We assemble instruments for a large maker of surgical robots and settle prices with it every year. Its surgeons join vessels and nerves with sutures finer than a hair. They need a small wristed grasper tip for a cord-driven instrument: one that pitches, swings sideways and grips. The tip is used once and thrown away, so no hospital has to clean it.

The shaft turns the tip about its long axis. It is a tube of 3.0 mm outside and 2.7 mm inside, with an end slot 0.5 mm wide and 1.8 mm long. Up to three drives, each with a pair of cords, remain in the robot. At rest each cord keeps 2 N. A working cord carries up to 10 N, and a pull over 4 N leaves its partner slack. The cords come with the tip.

The tip's maker is a contract manufacturer of medical devices, with machining, sheet, moulding, powder-metal, finishing and clean assembly shops, and outside suppliers of wire, castings, textiles and coatings.

| Need | Target or limit |
|---|---|
| Volume | 10,000 a year |
| Price | €85 or less, cords fitted |
| Passage, straight and shut | through a 3.6 mm bore |
| Pitch axis to points | 11 mm or less |
| Pitch | ±70° or more |
| Sideways swing of each jaw | ±80° or more |
| Grip at the points, at any pitch | 0.9 N or more |
| Side load at the points | 0.5 N |
| Width of each point | 0.15 mm or less |
| Sideways offset of the shut points | 0.10 mm or less |
| Length that holds a 10-0 suture | 3 mm or more |
| Shaft end | tight against fluid and gas at 3 kPa |
| Cleaning before packing | cord spaces can be rinsed |
| Sterilising and contact | by gas; ISO 10993-1 |

## Design

## What 10 N of cord must do

Three drives pull at once at worst. Three cords then carry 10 N. To be safe I also count the rest tension of 2 N in their partners, so the wrist is pressed toward the shaft with 3 × (10 + 2) = 36 N. That load sizes the pitch pin. The grip sizes the points.

The cords work on levers under 1 mm long, while the points are up to 11 mm away. Short links and little friction therefore matter more than anything else.

## Three motions on two pins

I put pitch on one pin and both jaws on a second, crossed pin. Each jaw has its own drive: together they swing, against each other they grip.

| Choice | Taken | Weighed | Why it loses |
|---|---|---|---|
| Axes | two pins | a third pin for grip alone | another 4.15 mm link makes the reach 14.1 mm; the limit is 11 |
| Cord guides | fixed, lapped rounds | four idler wheels on the pitch pin | less friction, but 40,000 tiny wheels a year to make and fit |
| Cord | 0.12 mm braided polyethylene | tungsten rope | the guides have a radius of only three cord diameters, too tight for wire rope |
| Links | metal injection moulding | milling from bar | the link's curved cord ways and its funnel 0.3 mm square are hard to reach with a cutter, and there are 40,000 bases, links and jaws a year in all |
| Pins | riveted | laser welded | hardened 420 cracks when welded |

The jaw axis lies 4.15 mm from the pitch axis, and the points 5.8 mm further on: 9.95 mm of reach.

## Leading six cords past a moving pin

The base's fork is 2.3 mm wide and the link's lug 0.65 mm. This leaves 0.825 mm on each side, and two jaw cords run in each gap.

- **Jaw cords.** A jaw's two cords pass the pitch pin on opposite sides. When the wrist pitches, one winds on about what the other frees. Fences on the link hold them against the pin.
- **Pitch cords.** They cross under a round boss in the base, pass over the lug and are tied to a guide pin in the link. Their lever is 0.90 + 0.06 = 0.96 mm.
- **Jaw loops.** Each has a knot in its middle, in a pocket of the jaw's pulley. The cord breaks at 18 N in a knot, 1.8 times the working pull.

## Torque against need

| Axis | Needed | Given, before friction |
|---|---|---|
| Pitch | 0.5 N × 9.95 mm = 5.0 N mm | 10 N × 0.96 mm = 9.6 N mm |
| Each jaw | 0.9 N × 5.8 mm = 5.2 N mm | 10 N × 0.86 mm = 8.6 N mm |

The jaw torque makes 1.48 N at the points. At the worst pitch the shutting cord slides round about 170° of guides. With a friction of 0.1 it keeps e^(−0.30) = 0.74 of its pull, or 1.1 N at the points, and the pivot takes a little more.

## Points a tenth of a millimetre wide

Each point is 0.10 mm wide and 0.06 mm thick, and tapers up from there. The worst section lies 0.08 mm behind the tip, where it is 0.147 × 0.091 mm. The grip bends it with 6 × 1.48 × 0.08 / (0.147 × 0.091²) = about 580 MPa, and the side load adds about 120.

Sintered 316L yields at about 175 MPa. Hardened 420 yields at about 1200, so it is the steel for the jaws. The base and link use it too, for their bearings and cord guides.

The gripping face is a ground platform 3.75 mm long. It toes in by 0.005 mm, so the points meet first.

A jaw is pulled near the outer end of its hub and pushed by the grip at the inner end, so it cocks within its play. I hold the jaw bores to 0.75 +0.02/0 on a 0.72 mm pin to limit this.

## A bare pin that carries 36 N

The pitch pin is 0.67 mm thick. With the load spread over the lug and borne at the middle of each ear:

- M = 18 N × (1.325 − 0.1625) mm = 20.9 N mm
- Z = π × 0.67³ / 32 = 0.0295 mm³
- stress = about 710 MPa

Cold-drawn 304 with a yield of 600 MPa would bend. Spring-temper 304 wire, certified at 1400 MPa, has a factor of 2. The jaw pin sees about 250 MPa and the guide pin about 460, so cold-drawn wire serves both.

Each pin stops with a shoulder on the inside of its far ear, and its thinner tail is riveted into a countersink outside. One ear holds it both ways, so the fork isn't drawn shut. Only the last 0.12 mm of the tail is annealed for forming; the shank stays hard.

## How each piece is made

| Piece | Count | Material | Process, and what it asks of the shape |
|---|---|---|---|
| Base clevis | 1 | stainless steel 420 | metal injection moulded; fork, well and ports open to slides; fork broached, pin holes drilled, hardened, lapped |
| Middle link | 1 | stainless steel 420 | the same; shutting ways drafted, other ways open or drilled; sides ground |
| Jaw | 2 | stainless steel 420 | moulded blunt, hardened; hub faces, platform and three tapers ground |
| Pitch pin | 1 | stainless steel 304, spring temper | turned, shank ground, riveted |
| Guide pin | 1 | stainless steel 304, cold-drawn | drawn wire, only the tail turned, riveted |
| Jaw pin | 1 | stainless steel 304, cold-drawn | turned, shank ground, riveted |
| Tendon seal | 1 | silicone | moulded, with six cord holes |

Both jaws are one shape, turned half round, so one mould serves 20,000 pieces. The cord, the certified wire and medical epoxy are bought.

## Joining the shaft and keeping it dry

A spigot of Ø2.67 × 1.6 mm enters the tube, and a key 0.45 mm wide takes its slot. Epoxy holds and seals the joint. It must also fill the last 0.2 mm of the slot, which runs on past the key. A silicone plug in the spigot is squeezed 0.1 mm a side, which shuts its holes on the cords. Two side ports of Ø0.8 mm let the cord space behind the wrist be rinsed.

## Assembly starts at the guide pin

1. Draw the pitch cords' knots into their seats. Push the guide pin through both eyes and rivet it, then tighten and lock the knots.
2. Pot the jaw loops' knots in their pockets and lead the cords through the link. Fit the jaws and rivet their pin.
3. Set the lug in the base with the cords held out to the side, then rivet the pitch pin.
4. Draw the cords through the base, slide the seal down them and press it in.
5. Bond the shaft and tension the cords.

Each rivet head is proved with a push of 20 N. The pins don't come out again, which single use allows.

## Check against the brief

| Target | Verdict |
|---|---|
| 10,000 a year | to be tested; moulding suits it, but 40,000 knots a year are tied by hand |
| €85 | not costed; moulded links, one jaw shape and fixed guides serve it, but the knots and riveting must be priced before an offer |
| 3.6 mm bore | met: 3.2 mm, set by the domed end of the jaw pin |
| Reach 11 mm | met: 9.95 mm |
| Pitch ±70° | met: 90° to contact |
| Jaw swing ±80° | met: 90° in work, stop at 100° |
| Grip 0.9 N | to be tested; about 1.05 N expected at full pitch |
| Side load 0.5 N | to be tested; about 0.55 N expected at 70° of pitch |
| Point width 0.15 mm | met: 0.10 mm |
| Point offset 0.10 mm | to be tested; 0.04 to 0.08 mm expected |
| Suture length 3 mm | to be tested; the platform is 3.75 mm |
| Tight at 3 kPa | to be tested |
| Rinsing | to be tested |
| Gas sterilising, ISO 10993-1 | to be tested |

The trade-offs I accept:

- Fixed guides cost about a quarter of the grip at full pitch, and the side load has little in hand there. Both rest on an assumed friction of 0.1, to be measured on lapped guides before release.
- At the largest offset the points overlap by only 0.02 mm.
- Pitching also moves the jaw cords by about 0.4 mm per radian, which the robot's controller must take out. Whether it can is still open: I have yet to ask the buyer.
- Knots tied and locked by hand will weigh on the price.
- The small rivet heads need tail bores held to +0.025/0.

design.py (build123d, millimetres) builds the pieces and their assembly, and ends with product, the parts list, where each made piece names the folder of its shop programs. Its other words: bodies: what moves as one, the first standing still; joins: how the copies of a body hold; joints: a tree, each at 0 in the pose drawn; after: joints that move first; holds_by: the pair that keeps a setting, or hand, or load; stops: copies that meet at the end of a range; cables: drawn only; order: each copy with the way it comes from, and how far; show: about six seconds of the product at work; stands: false if it is held, hung or bolted down; mounted: what a wall, door or bench holds; set: formed after fitting; part_of: the larger machine; in_place: wound, tied or threaded where it sits; yearly: how many are made in a year; spec: the ratings, loads, sizes and flows of such a product; tools: tool points with their payload; tolerances: datums, sizes and fits that matter, by piece.

FILE: design.py
"""Miniature wristed grasper tip of a tendon-driven surgical instrument: pitch and two jaws on crossed pins."""
from math import asin, atan2, cos, degrees, hypot, radians, sin, sqrt, tan

from build123d import *


BODY_D = 3.0
BODY_R = BODY_D / 2
PITCH_TO_JAW = 4.15
JAW_LENGTH = 5.8
PIVOT_PLAY, GUIDE_PLAY = 0.03, 0.05  # on the diameter of the two pivot pins, and of the guide pin; it comes off the pin
SIDE_PLAY = 0.06  # in all, in each fork; after hardening the fork is lapped, and what runs in it is ground
ROOM = 0.12  # between faces that stay as moulded
EDGE = 0.05  # lead-ins and softened edges
THROUGH = 4 * BODY_D  # a cut that clears any piece
DRILL_POINT = 118

# Tendons of braided high-modulus polyethylene, which break at 32 N, and at 18 N in a knot
TENDON_D = 0.12
BEND_R = 3 * TENDON_D  # of the guides; the bare pitch pin bends a strand's centre line to 3.3 diameters
TENDON_PULL, PRETENSION = 10, 2  # N
KNOT_D, KNOT_L = 3 * TENDON_D, 0.55  # a figure-of-eight in the middle of a jaw's loop
NOOSE_D, NOOSE_L = 4 * TENDON_D, 0.6  # the turns of the uni knot that ties a pitch strand to the guide pin

# Base clevis: origin on the pitch axis, z toward the shaft
BASE_REAR = 4.7
SPIGOT_LENGTH = 1.6
# The shaft, a tube of 3.0 x 2.7, is slotted for the key and so springs over the spigot; epoxy holds it and seals it all round
TUBE_BORE, SPIGOT_PLAY = 2.7, 0.03
SPIGOT_D = TUBE_BORE - SPIGOT_PLAY
KEY_W = 0.45
BASE_GAP = 2.3
BASE_EAR_R = 1.05
ARCH_TOP, ARCH_SPRING, ARCH_BLEND = 1.55, 0.95, 0.35
PITCH_BORE = 0.7
PITCH_PIN_D = PITCH_BORE - PIVOT_PLAY
PORT_D, PORT_Z = 0.8, 1.95
WELL_R = 1.1  # the ports flush this well
WELL_TOP = 2.5
BOSS_W, BOSS_R = 0.8, 0.5  # the pitch strands cross under this round boss, and so stay on the lug
BOSS_Z = ARCH_TOP + BOSS_R
SEAL_BORE, SEAL_FLATS, SEAL_FLOOR, SEAL_LEAD = 2.1, 1.7, 3.5, 0.08  # two flats clock the seal
WINDOW_W, WINDOW_L = 0.3, 0.55  # four windows in the bulkhead
PITCH_LANE, SHUT_LANE, OPEN_LANE = 0.12, 0.56, 0.78  # x of the strands
JAW_STRAND_Y = (PITCH_PIN_D + TENDON_D) / 2
PITCH_STRAND_Y = BOSS_R + TENDON_D / 2
STRANDS = [(-PITCH_LANE, PITCH_STRAND_Y), (SHUT_LANE, JAW_STRAND_Y), (OPEN_LANE, JAW_STRAND_Y)]  # and the same after half a turn
WINDOWS = [(-PITCH_LANE, BOSS_R + WINDOW_W / 2), (BOSS_W / 2 + WINDOW_L / 2, JAW_STRAND_Y)]

# Middle link: origin on the pitch axis; its far side repeats the near one after half a turn
LUG_R, LUG_W = 0.9, 0.65
NICK_R = 0.06  # the fine groove where the lug's round ends
SHOULDER_Z, SHOULDER_ANGLE, ROOT_R = -1.05, 30, 0.3
WAIST_TOP = -0.8
FENCE_TOP = -0.4
FENCE_Y, FENCE_Z = 0.45, FENCE_TOP - BEND_R  # centre of the fence's round, which keeps both strands of its gap on the pitch pin
FENCE_FACE = FENCE_Y - BEND_R
STEP_X, STEP_Z = (BASE_GAP - SIDE_PLAY) / 2, -BASE_EAR_R - ROOM
NOTCH_Y, NOTCH_R = 0.75, 0.25
SLOPE_TOP, FLOOR_Z = -1.4, -2.2
FLUTE_Y, FLUTE_DEPTH = -0.25, 0.2  # a flute in the foot of each slope, from here to FENCE_Y
LINK_GAP = 2.15
EAR_W, EAR_END_R = 1.8, 1.2
GUIDE_TO_JAW = 1.55
GUIDE_Z = GUIDE_TO_JAW - PITCH_TO_JAW
GUIDE_BORE = 0.55
PAD_RADII, PAD_STEP = (0.5, 0.38), 0.05  # two rings round the guide pin
PAD_Y = LINK_GAP / 2 - len(PAD_RADII) * PAD_STEP
JAW_BORE, JAW_SINK = 0.75, 0.85
GROOVE_Y = 0.8  # plane of a jaw's tendon
# The way of a shutting strand is a cored funnel, 0.3 square at its foot
WAY_INNER, WAY_OUTER = GROOVE_Y - TENDON_D / 2, LINK_GAP / 2 - PAD_STEP
WAY_X = SHUT_LANE + TENDON_D / 2
SHUT_KNEE, THROAT_Z = -1.85, -2.1  # where the strand turns into the plane of its groove, and out toward it
FUNNEL_DRAFT = (STEP_Z - FLOOR_Z) * tan(radians(1.5))
# An opening strand bears only on two moulded rounds, the fence and a knee; a hole drilled aslant between them lets it pass
OPEN_WAY_D, OPEN_LEAN = 0.4, 52
KNEE_Y, KNEE_Z, KNEE_GAP = WAY_INNER - BEND_R, -2.15, 0.22
UNDERCUT_Y = -0.3  # the groove that forms the fence's underside begins here
# Ways of the pitch strands, drilled from the lug's root to the guide pin
PITCH_WAY_D, PITCH_LEAN, PITCH_LIP_Z = 0.4, 20, -0.55
NOOSE_SEAT_D, NOOSE_SEAT_L = 0.55, 0.7
PITCH_ARM = LUG_R + TENDON_D / 2

# Jaw: origin on the jaw axis, gripping face toward -x, point toward -z, pulley toward +y
POINT_W, POINT_T = 0.1, 0.06
SIDE_TAPER_AT, SIDE_TAPER_Y = 1.7, 1.25
BACK_TAPER_AT = 2.05
PLATFORM_L = JAW_LENGTH - BACK_TAPER_AT
TOE_IN, RELIEF = 0.005, 0.08  # the ground platform falls back by TOE_IN, the face behind it by RELIEF
SIDE_TAPER = (SIDE_TAPER_Y - POINT_W / 2) / (JAW_LENGTH - SIDE_TAPER_AT)
BACK_TAPER = (BODY_R - POINT_T) / PLATFORM_L
NECK_W, NECK_X, NECK_END, NECK_R = 1.4, 1.1, 0.85, 0.3
LIP_W, LIP_LENGTH = 0.9, 0.45  # the neck's lip reaches over the other jaw's drum
SHOULDER_END = 1.6
LEDGE_AT, LEDGE_R = 1.8, 0.25
BLEND_R = 0.1  # at the lip's end and the ledge's root
CHEEK_AT, CHEEK_Y = 1.0, 1.15
CHEEK_R = EAR_END_R + ROOM  # the cheek is hollowed round the link's ear
DRUM_R, DRUM_W = 0.75, 0.55
FLANGE_R, GROOVE_R, GROOVE_W = 1.0, 0.8, 2 * GROOVE_Y - NECK_W
HUB_PLAY = SIDE_PLAY / 3  # at each ear and between the hubs
HUB_IN, HUB_OUT = HUB_PLAY / 2, LINK_GAP / 2 - HUB_PLAY
HUB_SINK = JAW_BORE + EDGE
THRUST_R, THRUST_H = 0.6, 0.04  # the hubs run on each other with a raised, ground ring
POCKET_L, POCKET_H, DOVETAIL = KNOT_L + EDGE, KNOT_D + 0.08, 10  # the knot's pocket narrows toward the rim
PAD_END_Z = FLANGE_R + ROOM - PITCH_TO_JAW
JAW_ARM = GROOVE_R + TENDON_D / 2

# Pins. Each stops with a shoulder on the inside of its far ear, and its solid tail is riveted into a countersink behind that ear.
# So it is held both ways by that ear alone, and the fork is not drawn shut
TAIL_BORE, GUIDE_TAIL_BORE, TAIL_PLAY = 0.5, 0.4, 0.02
HEAD_OVER, HEAD_RIM = 0.04, 0.03  # a head stands so far a side over its bore, and its blunt rim lies so far under its face
SOFT_END = 0.12  # each tail is annealed so deep from its end before riveting; its root and the shank stay hard
CENTRE_D, CENTRE_ANGLE = 0.15, 60  # a centre in each tail takes the pilot
RIVET_SUNK = 0.03  # riveted and flush ends lie this far under the crown of the round ears
TAIL_SINK = 2 * (HEAD_OVER + HEAD_RIM + RIVET_SUNK)  # a countersink is so much wider than its bore
# Each head is proved with a push of 20 N, and looked over for cracks under a microscope
SPRING_WIRE = "spring temper to ASTM A313, yield 1400 MPa min"  # pitch pin
DRAWN_WIRE = "cold-drawn, yield 600 MPa min"  # guide and jaw pins
TAIL_BORE_BAND = [0, 0.025]  # under and over its size, so that a head keeps its hold
JAW_BORE_BAND = [0, 0.02]  # of the lapped bores in the hubs and the front ear, so that the points stay on each other
JAW_PIN_D, GUIDE_PIN_D = JAW_BORE - PIVOT_PLAY, GUIDE_BORE - GUIDE_PLAY
PIN_END_R, PIN_PROUD = 0.1, 0.05
DOME_R, DOME_PROUD = 0.25, 0.1

# Seal
SEAL_H, SEAL_NOSE, SEAL_SQUEEZE = 1.0, 0.4, 0.1  # squeeze a side: 9% on the round, 11% on the flats

PITCH_POSE, FRONT_POSE, REAR_POSE = 22, 24, 4
PITCH_TRAVEL = 90  # each way, until the link's shoulder meets the arch
JAW_TRAVEL, JAW_STOP = 90, 100  # each way: in work, and until the jaw's cheek lies on the edge of the link's ear
JAW_HEIGHT = JAW_LENGTH * cos(radians(REAR_POSE))

# Each loop is closed on its capstan, so a pull over twice the pretension unloads its other strand
# With friction of 0.1 on the lapped guides, the points grip with 1.2 N straight and 1.05 N at full pitch, the platform's middle with half as much again,
# and the wrist pushes them with 0.7 N straight and 0.55 N at 70 degrees. Through the whole pitch a jaw's loop keeps its length within 0.05
GRIP_PEAK = TENDON_PULL * JAW_ARM / JAW_LENGTH  # N at the points, without friction
SIDE_LOAD = 0.5  # N at the points; it tilts the lug with 2.7 N mm, and the pretension alone seats the lug on its pin with 3.6

UP = (Align.CENTER, Align.CENTER, Align.MIN)
DOWN = (Align.CENTER, Align.CENTER, Align.MAX)
ALONG_X, ALONG_Y = (0, 90, 0), (-90, 0, 0)
HALF_TURNS = [Rot(0, 0, 0), Rot(0, 0, 180)]
KNOT_AT = Pos(0, GROOVE_Y, -GROOVE_R)
OPEN_WAY_AT = Pos(OPEN_LANE, (FENCE_Y + KNEE_Y) / 2, (FENCE_Z + KNEE_Z) / 2) * Rot(OPEN_LEAN, 0, 0)  # z runs up the way
OPEN_WAY_L = EDGE - (OPEN_WAY_AT.inverse() * Pos(0, KNEE_Y, KNEE_Z)).position.Z  # from its middle to just past the knee
PITCH_WAY_AT = Pos(PITCH_LANE, LUG_R, PITCH_LIP_Z) * Rot(-PITCH_LEAN, 0, 0) * Pos(0, PITCH_WAY_D / 2, 0)  # z runs up the way
PITCH_WAY_L = (PITCH_WAY_AT.position.Z - FLOOR_Z) / cos(radians(PITCH_LEAN))
NOOSE_AT = PITCH_WAY_AT * Pos(0, 0, -PITCH_WAY_L)  # where the way ends in the fork's floor


def on_skin(edge):
    """Whether an edge lies on the body's round outside."""
    return hypot((edge @ 0.5).X, (edge @ 0.5).Y) > BODY_R - 1e-3


def countersink(at, outward, d):
    """Cuts a cone of 90 degrees, d across in the face at that point."""
    with Locations(Plane(origin=at, z_dir=outward)):
        Cone(0, d / 2, d / 2, align=DOWN, mode=Mode.SUBTRACT)


def drilled(end, d, length):
    """Cuts a hole along the z of that place, where its full diameter ends and the drill's point begins."""
    with Locations(end):
        Cylinder(d / 2, length, align=DOWN, mode=Mode.SUBTRACT)
        Cone(d / 2, 0, d / 2 / tan(radians(DRILL_POINT / 2)), align=UP, mode=Mode.SUBTRACT)


def seal_sketch(grow=0):
    """Section of the seal's bore, larger by grow a side."""
    with BuildSketch() as section:
        Circle(SEAL_BORE / 2 + grow)
        Rectangle(BODY_D, SEAL_FLATS + 2 * grow, mode=Mode.INTERSECT)
        fillet(section.vertices().filter_by(lambda v: abs(v.Y) > EDGE), SEAL_FLATS / 4 + grow)
    return section.sketch


def windows_sketch():
    """On each side of the bulkhead, a window for a pitch strand and one for two jaw strands."""
    with BuildSketch() as windows:
        with Locations(*[half * Pos(at) for half in HALF_TURNS for at in WINDOWS]):
            SlotOverall(WINDOW_L, WINDOW_W)
    return windows.sketch


def boss_sketch():
    """The base's boss, seen along the pitch pin."""
    with BuildSketch(Plane.YZ) as boss:
        with Locations((0, BOSS_Z)):
            Circle(BOSS_R)
            Rectangle(2 * BOSS_R, WELL_TOP - BOSS_Z, align=(Align.CENTER, Align.MIN))
    return boss.sketch


def arch_sketch():
    """The base's fork, seen across the pitch pin."""
    ear = BASE_GAP / 2
    with BuildSketch(Plane.XZ) as arch:
        with BuildLine():
            Polyline((ear, ARCH_SPRING), (ear, -THROUGH), (-ear, -THROUGH), (-ear, ARCH_SPRING))
            ThreePointArc((-ear, ARCH_SPRING), (0, ARCH_TOP), (ear, ARCH_SPRING))
        make_face()
        fillet(arch.vertices().group_by(Axis.Y)[-1], ARCH_BLEND)
    return arch.sketch


def shut_way(top):
    """Way of a shutting strand: a drafted funnel from the fence over to the other side of the waist."""
    outer, side = -WAY_OUTER - FUNNEL_DRAFT, WAY_X + FUNNEL_DRAFT
    with BuildPart() as way:
        with BuildSketch(Plane.YZ) as side_view:
            Polygon((FENCE_FACE, top), (outer, top), (outer, STEP_Z), (-WAY_OUTER, FLOOR_Z),
                    (-WAY_INNER, FLOOR_Z), (-WAY_INNER, SHUT_KNEE), (FENCE_FACE, WAIST_TOP), align=None)
            fillet(side_view.vertices().sort_by_distance((-WAY_INNER, SHUT_KNEE))[0], BEND_R)
        extrude(amount=BODY_R)
        with BuildSketch(Plane.XZ):
            Polygon((LUG_W / 2, top), (LUG_W / 2, FLOOR_Z), (WAY_X, FLOOR_Z), (side, STEP_Z), (side, top), align=None)
        extrude(amount=BODY_R, both=True, mode=Mode.INTERSECT)
    return way.part


def flare_sketch():
    """Mouth of that way, lapped where the strand bends out toward its pulley, seen along the jaw pin."""
    with BuildSketch(Plane.XZ.offset(WAY_INNER)) as flare:
        with Locations((WAY_X, FLOOR_Z)):
            Rectangle(BEND_R, THROAT_Z - FLOOR_Z, align=(Align.CENTER, Align.MIN))
        with Locations((WAY_X + BEND_R, THROAT_Z)):
            Circle(BEND_R, mode=Mode.SUBTRACT)
    return flare.sketch


def undercut_sketch():
    """Groove under the fence, open to the side behind the base's ear, seen along the pitch pin."""
    lean = radians(OPEN_LEAN)
    y, z = FENCE_Y - BEND_R * cos(lean), FENCE_Z - BEND_R * sin(lean)
    with BuildSketch(Plane.YZ.offset(WAY_X + FUNNEL_DRAFT)) as groove:
        with BuildLine():
            Polyline((FENCE_FACE, FENCE_Z), (UNDERCUT_Y, FENCE_Z), (UNDERCUT_Y, STEP_Z), (y - (z - STEP_Z) / tan(lean), STEP_Z), (y, z))
            RadiusArc((y, z), (FENCE_FACE, FENCE_Z), BEND_R)
        make_face()
    return groove.sketch


def knee_sketch(x, outer):
    """Notch in which an opening strand turns over its knee, seen along the pitch pin; it reaches from x outward, and from the knee to outer."""
    lean = radians(OPEN_LEAN)
    top, (y, z) = ((KNEE_Y + r * cos(lean), KNEE_Z + r * sin(lean)) for r in (BEND_R, BEND_R + KNEE_GAP))
    with BuildSketch(Plane.YZ.offset(x)) as notch:
        with BuildLine():
            Polyline((WAY_INNER, KNEE_Z), (WAY_INNER, GUIDE_Z), (outer, GUIDE_Z), (outer, z - (outer - y) / tan(lean)), (y, z), top)
            RadiusArc(top, (WAY_INNER, KNEE_Z), BEND_R)
        make_face()
    return notch.sketch


def pocket_sketch():
    """Floor of the knot's pocket in a jaw."""
    end, slant, half = POCKET_L / 2, POCKET_H / 2 * tan(radians(DOVETAIL)), POCKET_H / 2
    with BuildSketch(Plane.XZ.offset(-DRUM_W) * Pos(0, -GROOVE_R)) as pocket:
        Polygon((end + slant, half), (-end - slant, half), (slant - end, -half), (end - slant, -half), align=None)
        fillet(pocket.vertices().group_by(Axis.Y)[-1], EDGE)
    return pocket.sketch


def pin_sketch(d, start, shoulder, bore):
    """Half section of a pin as riveted: shank from start to shoulder, tail in a bore, and the countersunk head with its centre."""
    tail, head, end = (bore - TAIL_PLAY) / 2, bore / 2 + HEAD_OVER, BODY_R - RIVET_SUNK
    rim, centre = end - HEAD_RIM, CENTRE_D / 2
    with BuildSketch(Plane.XZ) as section:
        Polygon((0, start), (d / 2, start), (d / 2, shoulder), (tail, shoulder), (tail, rim - head + tail), (head, rim), (head - HEAD_RIM, end),
                (centre, end), (0, end - centre / tan(radians(CENTRE_ANGLE / 2))), align=None)
    return section.sketch


def make_base_clevis(cored=True, machined=True):
    """Spigot, bulkhead and fork. The fork and the cored holes come from the mould's slides; the pin's holes are drilled."""
    shoulder = BASE_REAR - SPIGOT_LENGTH
    arch, boss, windows, seal_bore = arch_sketch(), boss_sketch(), windows_sketch(), Pos(0, 0, SEAL_FLOOR) * seal_sketch()
    with BuildPart() as base:
        # Body and spigot
        with BuildSketch(Plane.XZ) as outline:
            Polygon((0, -BODY_R), (BODY_R, -BODY_R), (BODY_R, shoulder), (SPIGOT_D / 2, shoulder),
                    (SPIGOT_D / 2, BASE_REAR), (0, BASE_REAR), align=None)
            chamfer(outline.vertices().group_by(Axis.Y)[-1].sort_by(Axis.X)[-1], EDGE)
            fillet(outline.vertices().sort_by_distance((BODY_R, shoulder))[0], EDGE)
        revolve(axis=Axis.Z)
        # Key
        with BuildSketch(Plane.XY.offset(shoulder - EDGE)) as key:
            Circle(BODY_R)
            Circle(SPIGOT_D / 2 - 2 * EDGE, mode=Mode.SUBTRACT)
            Rectangle(KEY_W, BODY_D, align=(Align.CENTER, Align.MAX), mode=Mode.INTERSECT)
            fillet(key.vertices().group_by(Axis.Y)[0], EDGE)
        extrude(amount=SPIGOT_LENGTH + EDGE)
        if cored:
            # Arched fork
            extrude(arch, amount=BODY_D, both=True, mode=Mode.SUBTRACT)
            # Its rim is softened, so that it neither chips nor cuts
            rim = [e for e in base.edges(Select.NEW) if -BODY_R + EDGE < e.center().Z < ARCH_TOP + EDGE and abs(e.center().Y) > BASE_EAR_R / 2]
            fillet(rim, EDGE / 2)
        # Round ends of the ears
        with BuildSketch(Plane.YZ):
            Rectangle(THROUGH, BODY_D, align=(Align.CENTER, Align.MAX))
            Circle(BASE_EAR_R, mode=Mode.SUBTRACT)
        extrude(amount=BODY_D, both=True, mode=Mode.SUBTRACT)
        if cored:
            # Well, its flush ports and its boss
            Cylinder(WELL_R, WELL_TOP, align=UP, mode=Mode.SUBTRACT)
            with Locations((0, 0, PORT_Z)):
                Cylinder(PORT_D / 2, THROUGH, rotation=ALONG_X, mode=Mode.SUBTRACT)
            fillet(base.edges(Select.NEW).filter_by(on_skin), EDGE / 2)
            extrude(boss, amount=BOSS_W / 2, both=True)
            # Bore for the seal, with a lead-in, and the windows for the strands
            extrude(seal_bore, amount=BODY_D, mode=Mode.SUBTRACT)
            chamfer(base.faces().sort_by(Axis.Z)[-1].inner_wires().edges(), SEAL_LEAD)
            extrude(Pos(0, 0, WELL_TOP) * windows, amount=SEAL_FLOOR - WELL_TOP, mode=Mode.SUBTRACT)
        if machined:
            Cylinder(PITCH_BORE / 2, BODY_D, rotation=ALONG_X, align=UP, mode=Mode.SUBTRACT)
            # The left ear holds the pin's tail
            Cylinder(TAIL_BORE / 2, BODY_D, rotation=ALONG_X, align=DOWN, mode=Mode.SUBTRACT)
            countersink((-BODY_R, 0, 0), (-1, 0, 0), TAIL_BORE + TAIL_SINK)
    return base.part


def make_middle_link(cored=True, machined=True):
    """Pitch pulley at the rear, tendon ways in the waist, and the fork for the jaws."""
    root_z = SHOULDER_Z + (BODY_R - LUG_R) * tan(radians(SHOULDER_ANGLE))
    rim_z = SHOULDER_Z - BODY_R * tan(radians(SHOULDER_ANGLE))
    ear_corner = -PITCH_TO_JAW - sqrt(EAR_END_R**2 - (EAR_W / 2) ** 2)
    slope = (SLOPE_TOP - FLOOR_Z) / (BODY_R - EAR_W / 2)
    funnel, flare, undercut = shut_way(FENCE_TOP), flare_sketch(), undercut_sketch()
    knee_notch = [knee_sketch(WAY_X, LINK_GAP / 2), knee_sketch(EAR_W / 2, BODY_R - NOTCH_R)]
    with BuildPart() as link:
        Cylinder(BODY_R, THROUGH)
        # Seen along the pitch pin: lug, shoulders and fork
        with BuildSketch(Plane.YZ) as side_view:
            with BuildLine():
                ThreePointArc((-LUG_R, 0), (0, LUG_R), (LUG_R, 0))
                Polyline((LUG_R, 0), (LUG_R, root_z), (BODY_D, rim_z), (BODY_D, -THROUGH), (-BODY_D, -THROUGH),
                         (-BODY_D, rim_z), (-LUG_R, root_z), (-LUG_R, 0))
            make_face()
            fillet(side_view.vertices().group_by(Axis.Y)[-2], ROOT_R)
            with Locations((0, FLOOR_Z)):
                Rectangle(LINK_GAP, THROUGH, align=(Align.CENTER, Align.MAX), mode=Mode.SUBTRACT)
            with Locations((0, -NICK_R)), GridLocations(2 * LUG_R + NICK_R, 0, 2, 1):
                Circle(NICK_R, mode=Mode.SUBTRACT)
        extrude(amount=BODY_D, both=True, mode=Mode.INTERSECT)
        # Seen along the jaw pin: lug, fences, steps for the base's ears, slopes for the jaws, ears
        with BuildSketch(Plane.XZ):
            with BuildLine():
                for s in (1, -1):
                    Polyline((0, BODY_R), (s * LUG_W / 2, BODY_R), (s * LUG_W / 2, FENCE_TOP), (s * STEP_X, FENCE_TOP), (s * STEP_X, STEP_Z),
                             (s * (BODY_R + (STEP_Z - SLOPE_TOP) / slope), STEP_Z), (s * EAR_W / 2, FLOOR_Z), (s * EAR_W / 2, ear_corner))
                ThreePointArc((-EAR_W / 2, ear_corner), (0, -PITCH_TO_JAW - EAR_END_R), (EAR_W / 2, ear_corner))
            make_face()
        extrude(amount=BODY_D, both=True, mode=Mode.INTERSECT)
        # Lead-in for the hubs
        chamfer([e for e in link.edges().filter_by(GeomType.CIRCLE) if abs(e.radius - EAR_END_R) < 1e-6], EDGE)
        for half in HALF_TURNS:
            # Each gap beside the lug is open on one side, and has a fence on the other
            with Locations(half * Pos(LUG_W / 2, FENCE_FACE, WAIST_TOP)):
                Box(BODY_D, BODY_D, BODY_R, align=(Align.MIN, Align.MAX, Align.MIN), mode=Mode.SUBTRACT)
            # Corner notch
            with BuildSketch(half * Pos(EAR_W / 2, -NOTCH_Y)):
                RectangleRounded(BODY_D, BODY_D, NOTCH_R, align=(Align.MIN, Align.MAX))
            extrude(amount=-PITCH_TO_JAW, mode=Mode.SUBTRACT)
            # Flute
            with BuildSketch(half * Location(Plane.YZ.offset(WAY_X))):
                with BuildLine():
                    flute = SagittaArc((FLUTE_Y, FLOOR_Z), (FENCE_Y, FLOOR_Z), FLUTE_DEPTH)
                    Line(flute @ 1, flute @ 0)
                make_face()
            extrude(amount=BODY_R, mode=Mode.SUBTRACT)
            # Stepped pad round the guide pin, with a flat that clears the jaw's flange
            for step, radius in enumerate(PAD_RADII, 1):
                with BuildSketch(half * Location(Plane.XZ.offset(LINK_GAP / 2)) * Pos(0, GUIDE_Z)):
                    Circle(radius)
                    Rectangle(2 * radius, FLOOR_Z - GUIDE_Z, align=(Align.CENTER, Align.MIN))
                    with Locations((0, FLOOR_Z - GUIDE_Z)):
                        Rectangle(EAR_W, FLOOR_Z - PAD_END_Z, align=(Align.CENTER, Align.MAX), mode=Mode.INTERSECT)
                extrude(amount=-step * PAD_STEP)
        fence_edges = link.edges().filter_by(Axis.X).filter_by_position(Axis.Z, FENCE_TOP - EDGE, FENCE_TOP + EDGE)
        fillet(fence_edges.filter_by_position(Axis.Y, -FENCE_Y, FENCE_Y), BEND_R)
        # Softened edges of the ears, shoulders and slopes, and of the lug
        fillet(link.edges().filter_by(on_skin).filter_by(lambda e: e.length > EAR_W / 3), EDGE)
        if machined:
            fillet(link.edges().filter_by(lambda e: (e @ 0.5).Z > LUG_R / 2), EDGE / 2)
        for half in HALF_TURNS:
            outward = half.x_axis.direction
            # Groove under the fence
            extrude(half * undercut, amount=STEP_X - WAY_X, dir=outward, mode=Mode.SUBTRACT)
            # The knee lies open in the slope's far corner, since no core could leave a closed one
            for notch in knee_notch:
                extrude(half * notch, amount=BODY_R, dir=outward, mode=Mode.SUBTRACT)
            if cored:
                # Way of a shutting strand
                add(half * funnel, mode=Mode.SUBTRACT)
            if machined:
                extrude(half * flare, amount=PAD_Y - WAY_INNER, mode=Mode.SUBTRACT)
                # Way of an opening strand
                drilled(half * OPEN_WAY_AT * Pos(0, 0, -OPEN_WAY_L) * Rot(180, 0, 0), OPEN_WAY_D, BODY_D)
                # Way of a pitch strand, and the seat in which its knot lies
                drilled(half * PITCH_WAY_AT * Pos(0, 0, BODY_R), PITCH_WAY_D, BODY_R + PITCH_WAY_L)
                drilled(half * NOOSE_AT * Pos(0, 0, NOOSE_SEAT_L), NOOSE_SEAT_D, NOOSE_SEAT_L + ROOM)
        if machined:
            Cylinder(PITCH_BORE / 2, THROUGH, rotation=ALONG_X, mode=Mode.SUBTRACT)
            # The front ear takes the shanks of both pins, the rear ear their tails
            for z, bore, tail in ((GUIDE_Z, GUIDE_BORE, GUIDE_TAIL_BORE), (-PITCH_TO_JAW, JAW_BORE, TAIL_BORE)):
                with Locations((0, 0, z)):
                    Cylinder(bore / 2, BODY_D, rotation=ALONG_Y, align=DOWN, mode=Mode.SUBTRACT)
                    Cylinder(tail / 2, BODY_D, rotation=ALONG_Y, align=UP, mode=Mode.SUBTRACT)
                countersink((0, BODY_R, z), (0, 1, 0), tail + TAIL_SINK)
            countersink((0, -BODY_R, -PITCH_TO_JAW), (0, -1, 0), JAW_SINK)
    return link.part


def make_jaw(cored=True, machined=True):
    """Pulley and pointed blade in one piece; shut, two of them make up the body's diameter."""
    rise = (BODY_R - NECK_X) / (SHOULDER_END - NECK_END)
    peak = (SHOULDER_END * rise + BACK_TAPER_AT * BACK_TAPER) / (rise + BACK_TAPER)
    ledge_y = POINT_W / 2 + SIDE_TAPER * (JAW_LENGTH - LEDGE_AT)
    at_stop, upward = Pos(0, NECK_W / 2) * Rot(0, JAW_STOP, 0), (Align.CENTER, Align.MIN, Align.MIN)
    pocket = pocket_sketch()
    with BuildPart() as jaw:
        Cylinder(BODY_R, THROUGH)
        # Seen along the pin: platform, neck, shoulder and back taper
        with BuildSketch(Plane.XZ) as side_view:
            Polygon((RELIEF, 0), (TOE_IN, -BACK_TAPER_AT), (0, -JAW_LENGTH), (POINT_T, -JAW_LENGTH),
                    (NECK_X + (peak - NECK_END) * rise, -peak), (NECK_X, -NECK_END), (NECK_X, 0), align=None)
            fillet(side_view.vertices().group_by(Axis.Y)[-1].sort_by(Axis.X)[-1], BLEND_R)
            fillet(side_view.vertices().sort_by_distance((NECK_X, -NECK_END))[0], NECK_R)
        extrude(amount=BODY_D, both=True, mode=Mode.INTERSECT)
        # Seen on the gripping face: lip, recess, ledge, side tapers and cheek
        with BuildSketch(Plane.YZ) as plan:
            Polygon((-LIP_W / 2, 0), (-NECK_W / 2, -LIP_LENGTH), (-NECK_W / 2, -LEDGE_AT), (-ledge_y, -LEDGE_AT),
                    (-POINT_W / 2, -JAW_LENGTH), (POINT_W / 2, -JAW_LENGTH), (SIDE_TAPER_Y, -SIDE_TAPER_AT), (CHEEK_Y, -CHEEK_AT),
                    (NECK_W / 2, -CHEEK_AT), (NECK_W / 2, -LIP_LENGTH), (LIP_W / 2, 0), align=None)
            fillet(plan.vertices().sort_by(Axis.X)[0], LEDGE_R)
            fillet(plan.vertices().sort_by_distance((-NECK_W / 2, -LEDGE_AT))[0], BLEND_R)
            fillet(plan.vertices().filter_by_position(Axis.Y, -LIP_LENGTH - EDGE, EDGE - LIP_LENGTH), NECK_R)
        extrude(amount=BODY_D, both=True, mode=Mode.INTERSECT)
        # Room for the link's ear
        with Locations((0, NECK_W / 2)):
            Cylinder(CHEEK_R, BODY_R, rotation=ALONG_Y, align=UP, mode=Mode.SUBTRACT)
        # At the stop the cheek's top lies flat on that ear's edge
        with Locations(at_stop):
            Box(EAR_W, BODY_R, BODY_D, align=upward, mode=Mode.SUBTRACT)
        # Room for the other jaw's drum and flange
        with Locations((0, HUB_IN + THRUST_H)):
            Cylinder(DRUM_R + ROOM, BODY_R, rotation=ALONG_Y, align=DOWN, mode=Mode.SUBTRACT)
        with Locations((0, ROOM - DRUM_W)):
            Cylinder(FLANGE_R + ROOM, BODY_R, rotation=ALONG_Y, align=DOWN, mode=Mode.SUBTRACT)
        # Hub: thrust ring, drum and grooved pulley
        with BuildSketch():
            Polygon((0, HUB_IN), (THRUST_R, HUB_IN), (THRUST_R, HUB_IN + THRUST_H), (DRUM_R, HUB_IN + THRUST_H), (DRUM_R, DRUM_W),
                    (FLANGE_R, DRUM_W), (FLANGE_R, HUB_OUT), (0, HUB_OUT), align=None)
            with Locations((GROOVE_R + GROOVE_W / 2, GROOVE_Y)):
                Circle(GROOVE_W / 2, mode=Mode.SUBTRACT)
                Rectangle(FLANGE_R, GROOVE_W, align=(Align.MIN, Align.CENTER), mode=Mode.SUBTRACT)
        revolve(axis=Axis.Y)
        # Softened edges of the neck and the shoulder
        fillet(jaw.edges().filter_by(lambda e: all(v.X > NECK_X - 1e-3 and abs(abs(v.Y) - NECK_W / 2) < EDGE for v in e.vertices())), EDGE / 2)
        # A web fills the narrow corner between lip and flange
        with BuildSketch(Plane.XZ.offset(-LIP_W / 2)):
            Circle(FLANGE_R)
            Rectangle(FLANGE_R, LIP_LENGTH, align=(Align.MIN, Align.MAX), mode=Mode.INTERSECT)
        extrude(amount=LIP_W / 2 - DRUM_W)
        # A groove in the cheek's top keeps clear of the opening strand right up to the stop
        with Locations(at_stop * Pos(EAR_W / 2, 0)):
            Box(ROOM, GROOVE_W, BODY_D, align=Align.MIN, mode=Mode.SUBTRACT)
        # Blend between the cheek and the round back
        fillet(jaw.edges().filter_by(on_skin).filter_by(lambda e: all(v.Y > NECK_W / 2 + GROOVE_W + EDGE / 10 for v in e.vertices())), EDGE)
        if cored:
            # Pocket for the tendon's knot, which the link's ear covers
            extrude(pocket, amount=-BODY_R, mode=Mode.SUBTRACT)
        if machined:
            Cylinder(JAW_BORE / 2, THROUGH, rotation=ALONG_Y, mode=Mode.SUBTRACT)
            countersink((0, HUB_OUT, 0), (0, 1, 0), HUB_SINK)
            countersink((0, HUB_IN, 0), (0, -1, 0), HUB_SINK)
    return jaw.part


def make_pitch_pin():
    """Drawn as riveted in the base's left ear. The link's lug turns on its ground shank."""
    section = pin_sketch(PITCH_PIN_D, -BODY_R - PIN_PROUD, BASE_GAP / 2, TAIL_BORE)
    with BuildPart() as pin:
        revolve(section, axis=Axis.Z)
        start, shoulder = pin.faces().sort_by(SortBy.AREA)[-1].edges().filter_by(GeomType.CIRCLE).sort_by(Axis.Z)
        fillet(start, PIN_END_R)
        chamfer(shoulder, EDGE / 2)
    return pin.part


def make_guide_pin():
    """Drawn as riveted in the link's rear ear, and flush in the front one. Both pitch strands are tied to it."""
    section = pin_sketch(GUIDE_PIN_D, RIVET_SUNK - BODY_R, PAD_Y, GUIDE_TAIL_BORE)
    with BuildPart() as pin:
        revolve(section, axis=Axis.Z)
    return pin.part


def make_jaw_pin():
    """Drawn as riveted in the link's rear ear. Both jaws turn on its ground shank."""
    section = pin_sketch(JAW_PIN_D, -BODY_R - DOME_PROUD, LINK_GAP / 2, TAIL_BORE)
    with BuildPart() as pin:
        revolve(section, axis=Axis.Z)
        start, shoulder = pin.faces().sort_by(SortBy.AREA)[-1].edges().filter_by(GeomType.CIRCLE).sort_by(Axis.Z)
        fillet(start, DOME_R)
        chamfer(shoulder, EDGE / 2)
    return pin.part


def make_tendon_seal():
    # Silicone plug, drawn free, that keeps gas and fluid out of the shaft. Its nose enters the bore with room, and the squeeze shuts its holes on the strands
    nose, body = seal_sketch(-EDGE), Pos(0, 0, SEAL_NOSE) * seal_sketch(SEAL_SQUEEZE)
    with BuildPart() as seal:
        loft([nose, body])
        extrude(body, amount=SEAL_H - SEAL_NOSE)
        with Locations(*[half * Pos(at) for half in HALF_TURNS for at in STRANDS]):
            Cylinder(TENDON_D / 2, THROUGH, mode=Mode.SUBTRACT)
    return seal.part


def make_jaw_knot():
    # The knot of a jaw's loop with the epoxy round it. It is too thick for the groove, so it bears on the pocket's ends;
    # the epoxy locks its turns and takes up its play, and is struck off at the pulley's rim and under its face
    pocket = pocket_sketch()
    with BuildPart() as knot:
        extrude(pocket, amount=EDGE + DRUM_W - HUB_OUT)
        Cylinder(FLANGE_R, THROUGH, rotation=ALONG_Y, mode=Mode.INTERSECT)
        with Locations(KNOT_AT):
            Cylinder(TENDON_D / 2, BODY_D, rotation=ALONG_X, mode=Mode.SUBTRACT)
    return knot.part


def make_pitch_knot():
    # End of a pitch strand: an eye round the guide pin, and the turns of its knot, which a drop of epoxy locks
    foot = NOOSE_AT * Pos(0, 0, -EDGE)
    with BuildPart() as knot:
        with Locations((0, foot.position.Y, GUIDE_Z)):
            Torus((GUIDE_PIN_D + TENDON_D) / 2, TENDON_D / 2, rotation=ALONG_Y)
        with BuildSketch(Plane(foot * Rot(90, 0, 0))) as turns:
            Rectangle(NOOSE_D / 2, NOOSE_L, align=(Align.MIN, Align.MIN))
            fillet(turns.vertices().group_by(Axis.X)[-1], TENDON_D)
        revolve(axis=foot.z_axis)
    return knot.part


JAW_AT = Pos(0, 0, JAW_HEIGHT)
LINK_AT = Pos(0, 0, JAW_HEIGHT + PITCH_TO_JAW)
BASE_AT = LINK_AT * Rot(-PITCH_POSE, 0, 0)
FRONT_AT = JAW_AT * Rot(0, FRONT_POSE, 0) * Rot(0, 0, 180)
REAR_AT = JAW_AT * Rot(0, REAR_POSE, 0)


def spot(place, point=(0, 0, 0)):
    return [round(v, 3) for v in (place * Pos(point)).position]


def heading(place, way):
    return [round(v, 3) for v in (place * Pos(Vector(way).normalized())).position - place.position]


def lead(body, place, point, way=(0, 0, -1)):
    return [body, spot(place, point), heading(place, way)]


def lean(first, second):
    """Angle from -z toward +y of a strand between two rounds (y, z, radius); a negative radius is passed on its -y side."""
    (y0, z0, r0), (y1, z1, r1) = first, second
    return atan2(y1 - y0, z0 - z1) - asin((r0 - r1) / hypot(y1 - y0, z1 - z0))


def on_round(body, place, x, guide, angle):
    y, z, r = guide
    return lead(body, place, (x, y + r * cos(angle), z + r * sin(angle)), (0, sin(angle), -cos(angle)))


def tendon(down, up=()):
    """One strand, or a loop from two, each listed from the shaft to its knot."""
    back = [[body, point, [-v for v in way]] for body, point, way in reversed(up)]
    return {"d": TENDON_D, "finish": "light grey plastic", "through": down + back}


# Rounds on which the strands of one side bend, to their centre lines
GUIDE_R = BEND_R + TENDON_D / 2
RAMP = atan2(FENCE_FACE + WAY_INNER, WAIST_TOP - SHUT_KNEE)
BOSS, LUG = (0, BOSS_Z, -PITCH_STRAND_Y), (0, 0, PITCH_ARM)
LIP = (PITCH_ARM - GUIDE_R, PITCH_LIP_Z, GUIDE_R)
PIN, FENCE = (0, 0, JAW_STRAND_Y), (FENCE_Y, FENCE_Z, -GUIDE_R)
SHUT_GUIDE = (GUIDE_R - GROOVE_Y, SHUT_KNEE - BEND_R * tan(RAMP / 2), -GUIDE_R)
OPEN_GUIDE = (KNEE_Y, KNEE_Z, GUIDE_R)


def pitch_strand(half):
    """Down one side of the boss, across to the other side of the lug, and down its way to the knot on the guide pin."""
    base, link, across = BASE_AT * half, LINK_AT * half, lean(BOSS, LUG)
    knot = (NOOSE_AT * Pos(0, 0, NOOSE_L - EDGE)).position
    inward = lean(LIP, (knot.Y, knot.Z, 0))
    return [
        lead("base", base, (PITCH_LANE, -PITCH_STRAND_Y, BASE_REAR)),
        on_round("base", base, PITCH_LANE, BOSS, 0),
        on_round("base", base, PITCH_LANE, BOSS, across),
        on_round("base", base, PITCH_LANE, LUG, across),
        on_round("link", link, PITCH_LANE, LIP, 0),
        on_round("link", link, PITCH_LANE, LIP, inward),
        on_round("link", link, PITCH_LANE, (knot.Y, knot.Z, 0), inward),
    ]


def over_pin(half, lane):
    """Straight from the shaft to the pitch pin, and on between pin and fence."""
    base = BASE_AT * half
    return [lead("base", base, (lane, JAW_STRAND_Y, z)) for z in (BASE_REAR, WELL_TOP, TENDON_D)] + [on_round("link", LINK_AT * half, lane, FENCE, lean(PIN, FENCE))]


def round_pulley(body, jaw, half, side):
    """From the link's frame into the groove, and on to the knot."""
    return [
        lead("link", LINK_AT * half, (side * JAW_ARM, GROOVE_Y, -PITCH_TO_JAW)),
        lead(body, jaw * Rot(0, -side * 30, 0), (0, GROOVE_Y, -JAW_ARM), (-side, 0, 0)),
        lead(body, jaw * KNOT_AT, (side * KNOT_L / 2, 0, 0), (-side, 0, 0)),
    ]


def jaw_tendon(body, jaw, half):
    """The two strands take opposite gaps and opposite sides of the pitch pin: pitching winds on one what it frees of the other."""
    other = half * HALF_TURNS[1]
    near, far, back = LINK_AT * half, LINK_AT * other, lean(FENCE, OPEN_GUIDE)
    shuts = [
        *over_pin(other, SHUT_LANE),
        on_round("link", far, SHUT_LANE, SHUT_GUIDE, lean(FENCE, SHUT_GUIDE)),
        on_round("link", far, SHUT_LANE, SHUT_GUIDE, 0),
        *round_pulley(body, jaw, half, -1),
    ]
    opens = [
        *over_pin(half, OPEN_LANE),
        on_round("link", near, OPEN_LANE, FENCE, back),
        on_round("link", near, OPEN_LANE, OPEN_GUIDE, back),
        on_round("link", near, OPEN_LANE, OPEN_GUIDE, 0),
        *round_pulley(body, jaw, half, 1),
    ]
    return tendon(shuts, opens)


def pose(pitch, yaw, grip):
    """Joint values for a pitch and a yaw from the straight wrist, with the jaws open by grip."""
    return {"pitch": pitch - PITCH_POSE, "front jaw": yaw + grip / 2 - FRONT_POSE, "rear jaw": yaw - grip / 2 - REAR_POSE}

if __name__ == "__main__":
    jaw, jaw_knot, pitch_knot = make_jaw(), make_jaw_knot(), make_pitch_knot()
    assembly = Compound(children=[
        BASE_AT * make_base_clevis(),  # Base clevis-1
        LINK_AT * make_middle_link(),  # Middle link-1
        FRONT_AT * jaw,  # Jaw-1
        REAR_AT * jaw,  # Jaw-2
        BASE_AT * HALF_TURNS[1] * Rot(*ALONG_X) * make_pitch_pin(),  # Pitch pin-1
        LINK_AT * Pos(0, 0, GUIDE_Z) * Rot(*ALONG_Y) * make_guide_pin(),  # Guide pin-1
        JAW_AT * Rot(*ALONG_Y) * make_jaw_pin(),  # Jaw pin-1
        BASE_AT * Pos(0, 0, SEAL_FLOOR) * make_tendon_seal(),  # Tendon seal-1
        FRONT_AT * jaw_knot,  # Jaw knot-1
        REAR_AT * jaw_knot,  # Jaw knot-2
        *[LINK_AT * half * pitch_knot for half in HALF_TURNS],  # Pitch knot
    ])

SHAFT_WAY = heading(BASE_AT, (0, 0, 1))
SEAT_WAYS = [heading(half * NOOSE_AT, (0, 0, -1)) for half in HALF_TURNS]
POINT = (0, 0, -JAW_LENGTH)

product = {
    "name": "Miniature wristed grasper tip",
    "yearly": 10000,  # a single-use tip
    "part_of": "tendon-driven instrument of a surgical robot",
    "stands": False,
    "mounted": ["Base clevis-1"],
    "pieces": {
        "Base clevis": {"folder": "base_clevis", "material": "stainless steel 420", "finish": "stainless steel"},
        "Middle link": {"folder": "middle_link", "material": "stainless steel 420", "finish": "stainless steel"},
        "Jaw": {"folder": "jaw", "material": "stainless steel 420", "finish": "stainless steel"},
        # Each pin's wire is bought straightened, with a certificate of its temper; the end of its tail is annealed for the rivet head
        "Pitch pin": {"folder": "pitch_pin", "material": "stainless steel 304", "temper": SPRING_WIRE, "finish": "stainless steel", "set": True},
        "Guide pin": {"folder": "guide_pin", "material": "stainless steel 304", "temper": DRAWN_WIRE, "finish": "stainless steel", "set": True},
        "Jaw pin": {"folder": "jaw_pin", "material": "stainless steel 304", "temper": DRAWN_WIRE, "finish": "stainless steel", "set": True},
        "Tendon seal": {"folder": "tendon_seal", "material": "silicone", "finish": "white silicone"},
        "Jaw knot": {"bought": "braided polyethylene cord 0.12, tied in a figure-of-eight and potted in medical epoxy", "finish": "light grey plastic", "grams": 0.0001},
        "Pitch knot": {"bought": "braided polyethylene cord 0.12, tied in a uni knot", "finish": "light grey plastic", "grams": 0.0001},
    },
    "bodies": {
        "base": ["Base clevis-1", "Pitch pin-1", "Tendon seal-1"],
        "link": ["Middle link-1", "Guide pin-1", "Jaw pin-1", "Pitch knot-1", "Pitch knot-2"],
        "front jaw": ["Jaw-1", "Jaw knot-1"],
        "rear jaw": ["Jaw-2", "Jaw knot-2"],
    },
    "joins": [
        ["Pitch pin-1", "Base clevis-1", "stake"],
        ["Guide pin-1", "Middle link-1", "stake"],
        ["Jaw pin-1", "Middle link-1", "stake"],
        ["Jaw knot-1", "Jaw-1", "glue"],
        ["Jaw knot-2", "Jaw-2", "glue"],
        ["Pitch knot-1", "Guide pin-1", "tie"],
        ["Pitch knot-2", "Guide pin-1", "tie"],
        ["Tendon seal-1", "Base clevis-1", "press"],
    ],
    # Roll belongs to the instrument, whose shaft turns the whole tip by its key.
    # A jaw's range ends here on the other jaw; with that out of the way it goes on to JAW_STOP
    "joints": [
        {"name": "pitch", "type": "hinge", "on": "base", "moves": "link", "at": spot(LINK_AT), "axis": [1, 0, 0],
         "range": [-PITCH_TRAVEL - PITCH_POSE, PITCH_TRAVEL - PITCH_POSE], "holds_by": "load"},
        {"name": "front jaw", "type": "hinge", "on": "link", "moves": "front jaw", "at": spot(JAW_AT), "axis": [0, 1, 0],
         "range": [-JAW_TRAVEL - FRONT_POSE, JAW_TRAVEL - FRONT_POSE], "after": {"rear jaw": -JAW_TRAVEL - REAR_POSE}, "holds_by": "load"},
        {"name": "rear jaw", "type": "hinge", "on": "link", "moves": "rear jaw", "at": spot(JAW_AT), "axis": [0, 1, 0],
         "range": [-JAW_TRAVEL - REAR_POSE, JAW_TRAVEL - REAR_POSE], "after": {"front jaw": JAW_TRAVEL - FRONT_POSE}, "holds_by": "load"},
    ],
    "stops": [
        {"joint": "pitch", "at": -PITCH_TRAVEL - PITCH_POSE, "between": ["Middle link-1", "Base clevis-1"]},
        {"joint": "pitch", "at": PITCH_TRAVEL - PITCH_POSE, "between": ["Middle link-1", "Base clevis-1"]},
        {"joint": "front jaw", "at": -JAW_TRAVEL - FRONT_POSE, "between": ["Jaw-1", "Jaw-2"]},
        {"joint": "rear jaw", "at": JAW_TRAVEL - REAR_POSE, "between": ["Jaw-2", "Jaw-1"]},
    ],
    # The tip has no supply, motor, brake, encoder or board: these stay in the robot's arm, since the instrument is sterilised (by gas).
    # Two pitch strands and two jaw loops run on through the shaft to the capstans; here they end at the rear face
    "cables": [
        *[tendon(pitch_strand(half)) for half in HALF_TURNS],
        jaw_tendon("rear jaw", REAR_AT, HALF_TURNS[0]),
        jaw_tendon("front jaw", FRONT_AT, HALF_TURNS[1]),
    ],
    "tools": [{"on": "Jaw-2", "at": spot(REAR_AT, POINT), "payload_kg": round(SIDE_LOAD / 9.81, 2)}],
    # A pointed pilot, put through the far ear, sits in the centre of each pin's tail and leads it home
    "order": [
        {"put": ["Base clevis-1"]},
        {"group": "wrist", "steps": [
            {"put": ["Middle link-1"]},
            # Each pitch strand is tied on a mandrel, with its eye left wide; it goes up its way from the empty fork and draws its knot into the seat
            {"put": ["Pitch knot-1"], "from": SEAT_WAYS[0], "travel": 4},
            {"put": ["Pitch knot-2"], "from": SEAT_WAYS[1], "travel": 4},
            # The pilot leads the pin through both eyes; once it is riveted, they are drawn tight on it and locked
            {"put": ["Guide pin-1"], "from": [0, -1, 0], "travel": 4},
            {"group": "jaws", "steps": [
                {"put": ["Jaw-2"]},
                {"put": ["Jaw knot-2"], "in_place": "poured"},
                {"group": "front jaw", "steps": [
                    {"put": ["Jaw-1"]},
                    {"put": ["Jaw knot-1"], "in_place": "poured"},
                ]},
                {"put": ["@front jaw"], "from": [-1, 0, 0], "travel": 4},
            ]},
            # A wire threader draws the four jaw strands up their ways, and the hubs follow
            {"put": ["@jaws"], "from": [0, 0, -1], "travel": 4},
            {"put": ["Jaw pin-1"], "from": [0, -1, 0], "travel": 4},
        ]},
        # No strand is in the base yet: each pair is held taut over its fence and out through the side of the fork, 0.07 clear of the pin's path
        {"put": ["@wrist"], "from": [0, 0, -1], "travel": 4},
        {"put": ["Pitch pin-1"], "from": [1, 0, 0], "travel": 4},
        # Only when that pin is riveted does the threader draw the six strands up beside it and through the windows
        # The seal slides down the six taut strands
        {"put": ["Tendon seal-1"], "from": SHAFT_WAY, "travel": 3},
    ],
    "show": [
        {"move": pose(pitch=-50, yaw=0, grip=60), "seconds": 1.2},
        {"move": pose(pitch=-50, yaw=0, grip=0), "seconds": 0.5},
        {"move": pose(pitch=0, yaw=-55, grip=0), "seconds": 0.9},
        {"move": pose(pitch=55, yaw=0, grip=0), "seconds": 0.9},
        {"move": pose(pitch=10, yaw=50, grip=0), "seconds": 0.9},
        {"move": pose(pitch=10, yaw=35, grip=50), "seconds": 0.6},
        {"move": {"pitch": 0, "front jaw": 0, "rear jaw": 0}, "seconds": 1},
    ],
    "tolerances": {
        "Base clevis": {"features": [{"at": spot(Pos(-BASE_GAP / 2 - ROOM, 0, 0)), "d": TAIL_BORE, "size": TAIL_BORE_BAND}]},
        "Middle link": {"features": [
            *[{"at": spot(Pos(0, LINK_GAP / 2 + ROOM, z)), "d": bore, "size": TAIL_BORE_BAND}
              for z, bore in ((GUIDE_Z, GUIDE_TAIL_BORE), (-PITCH_TO_JAW, TAIL_BORE))],
            {"at": spot(Pos(0, -LINK_GAP / 2 - ROOM, -PITCH_TO_JAW)), "d": JAW_BORE, "size": JAW_BORE_BAND},
        ]},
        "Jaw": {"features": [{"at": spot(Pos(0, DRUM_W, 0)), "d": JAW_BORE, "size": JAW_BORE_BAND}]},
    },
    "spec": {
        "grams": 0.35,
        "loads": [
            {"on": "Jaw-2", "newtons": round(GRIP_PEAK, 1), "way": heading(REAR_AT, (1, 0, 0)), "at": spot(REAR_AT, POINT)},
            {"on": "Jaw-1", "newtons": SIDE_LOAD, "way": [0, 1, 0], "at": spot(FRONT_AT, POINT)},
            {"on": "Middle link-1", "newtons": 3 * (TENDON_PULL + PRETENSION), "way": [0, 0, 1], "at": spot(LINK_AT, (0, 0, SLOPE_TOP))},  # three strands pulled, three still taut
        ],
    },
}
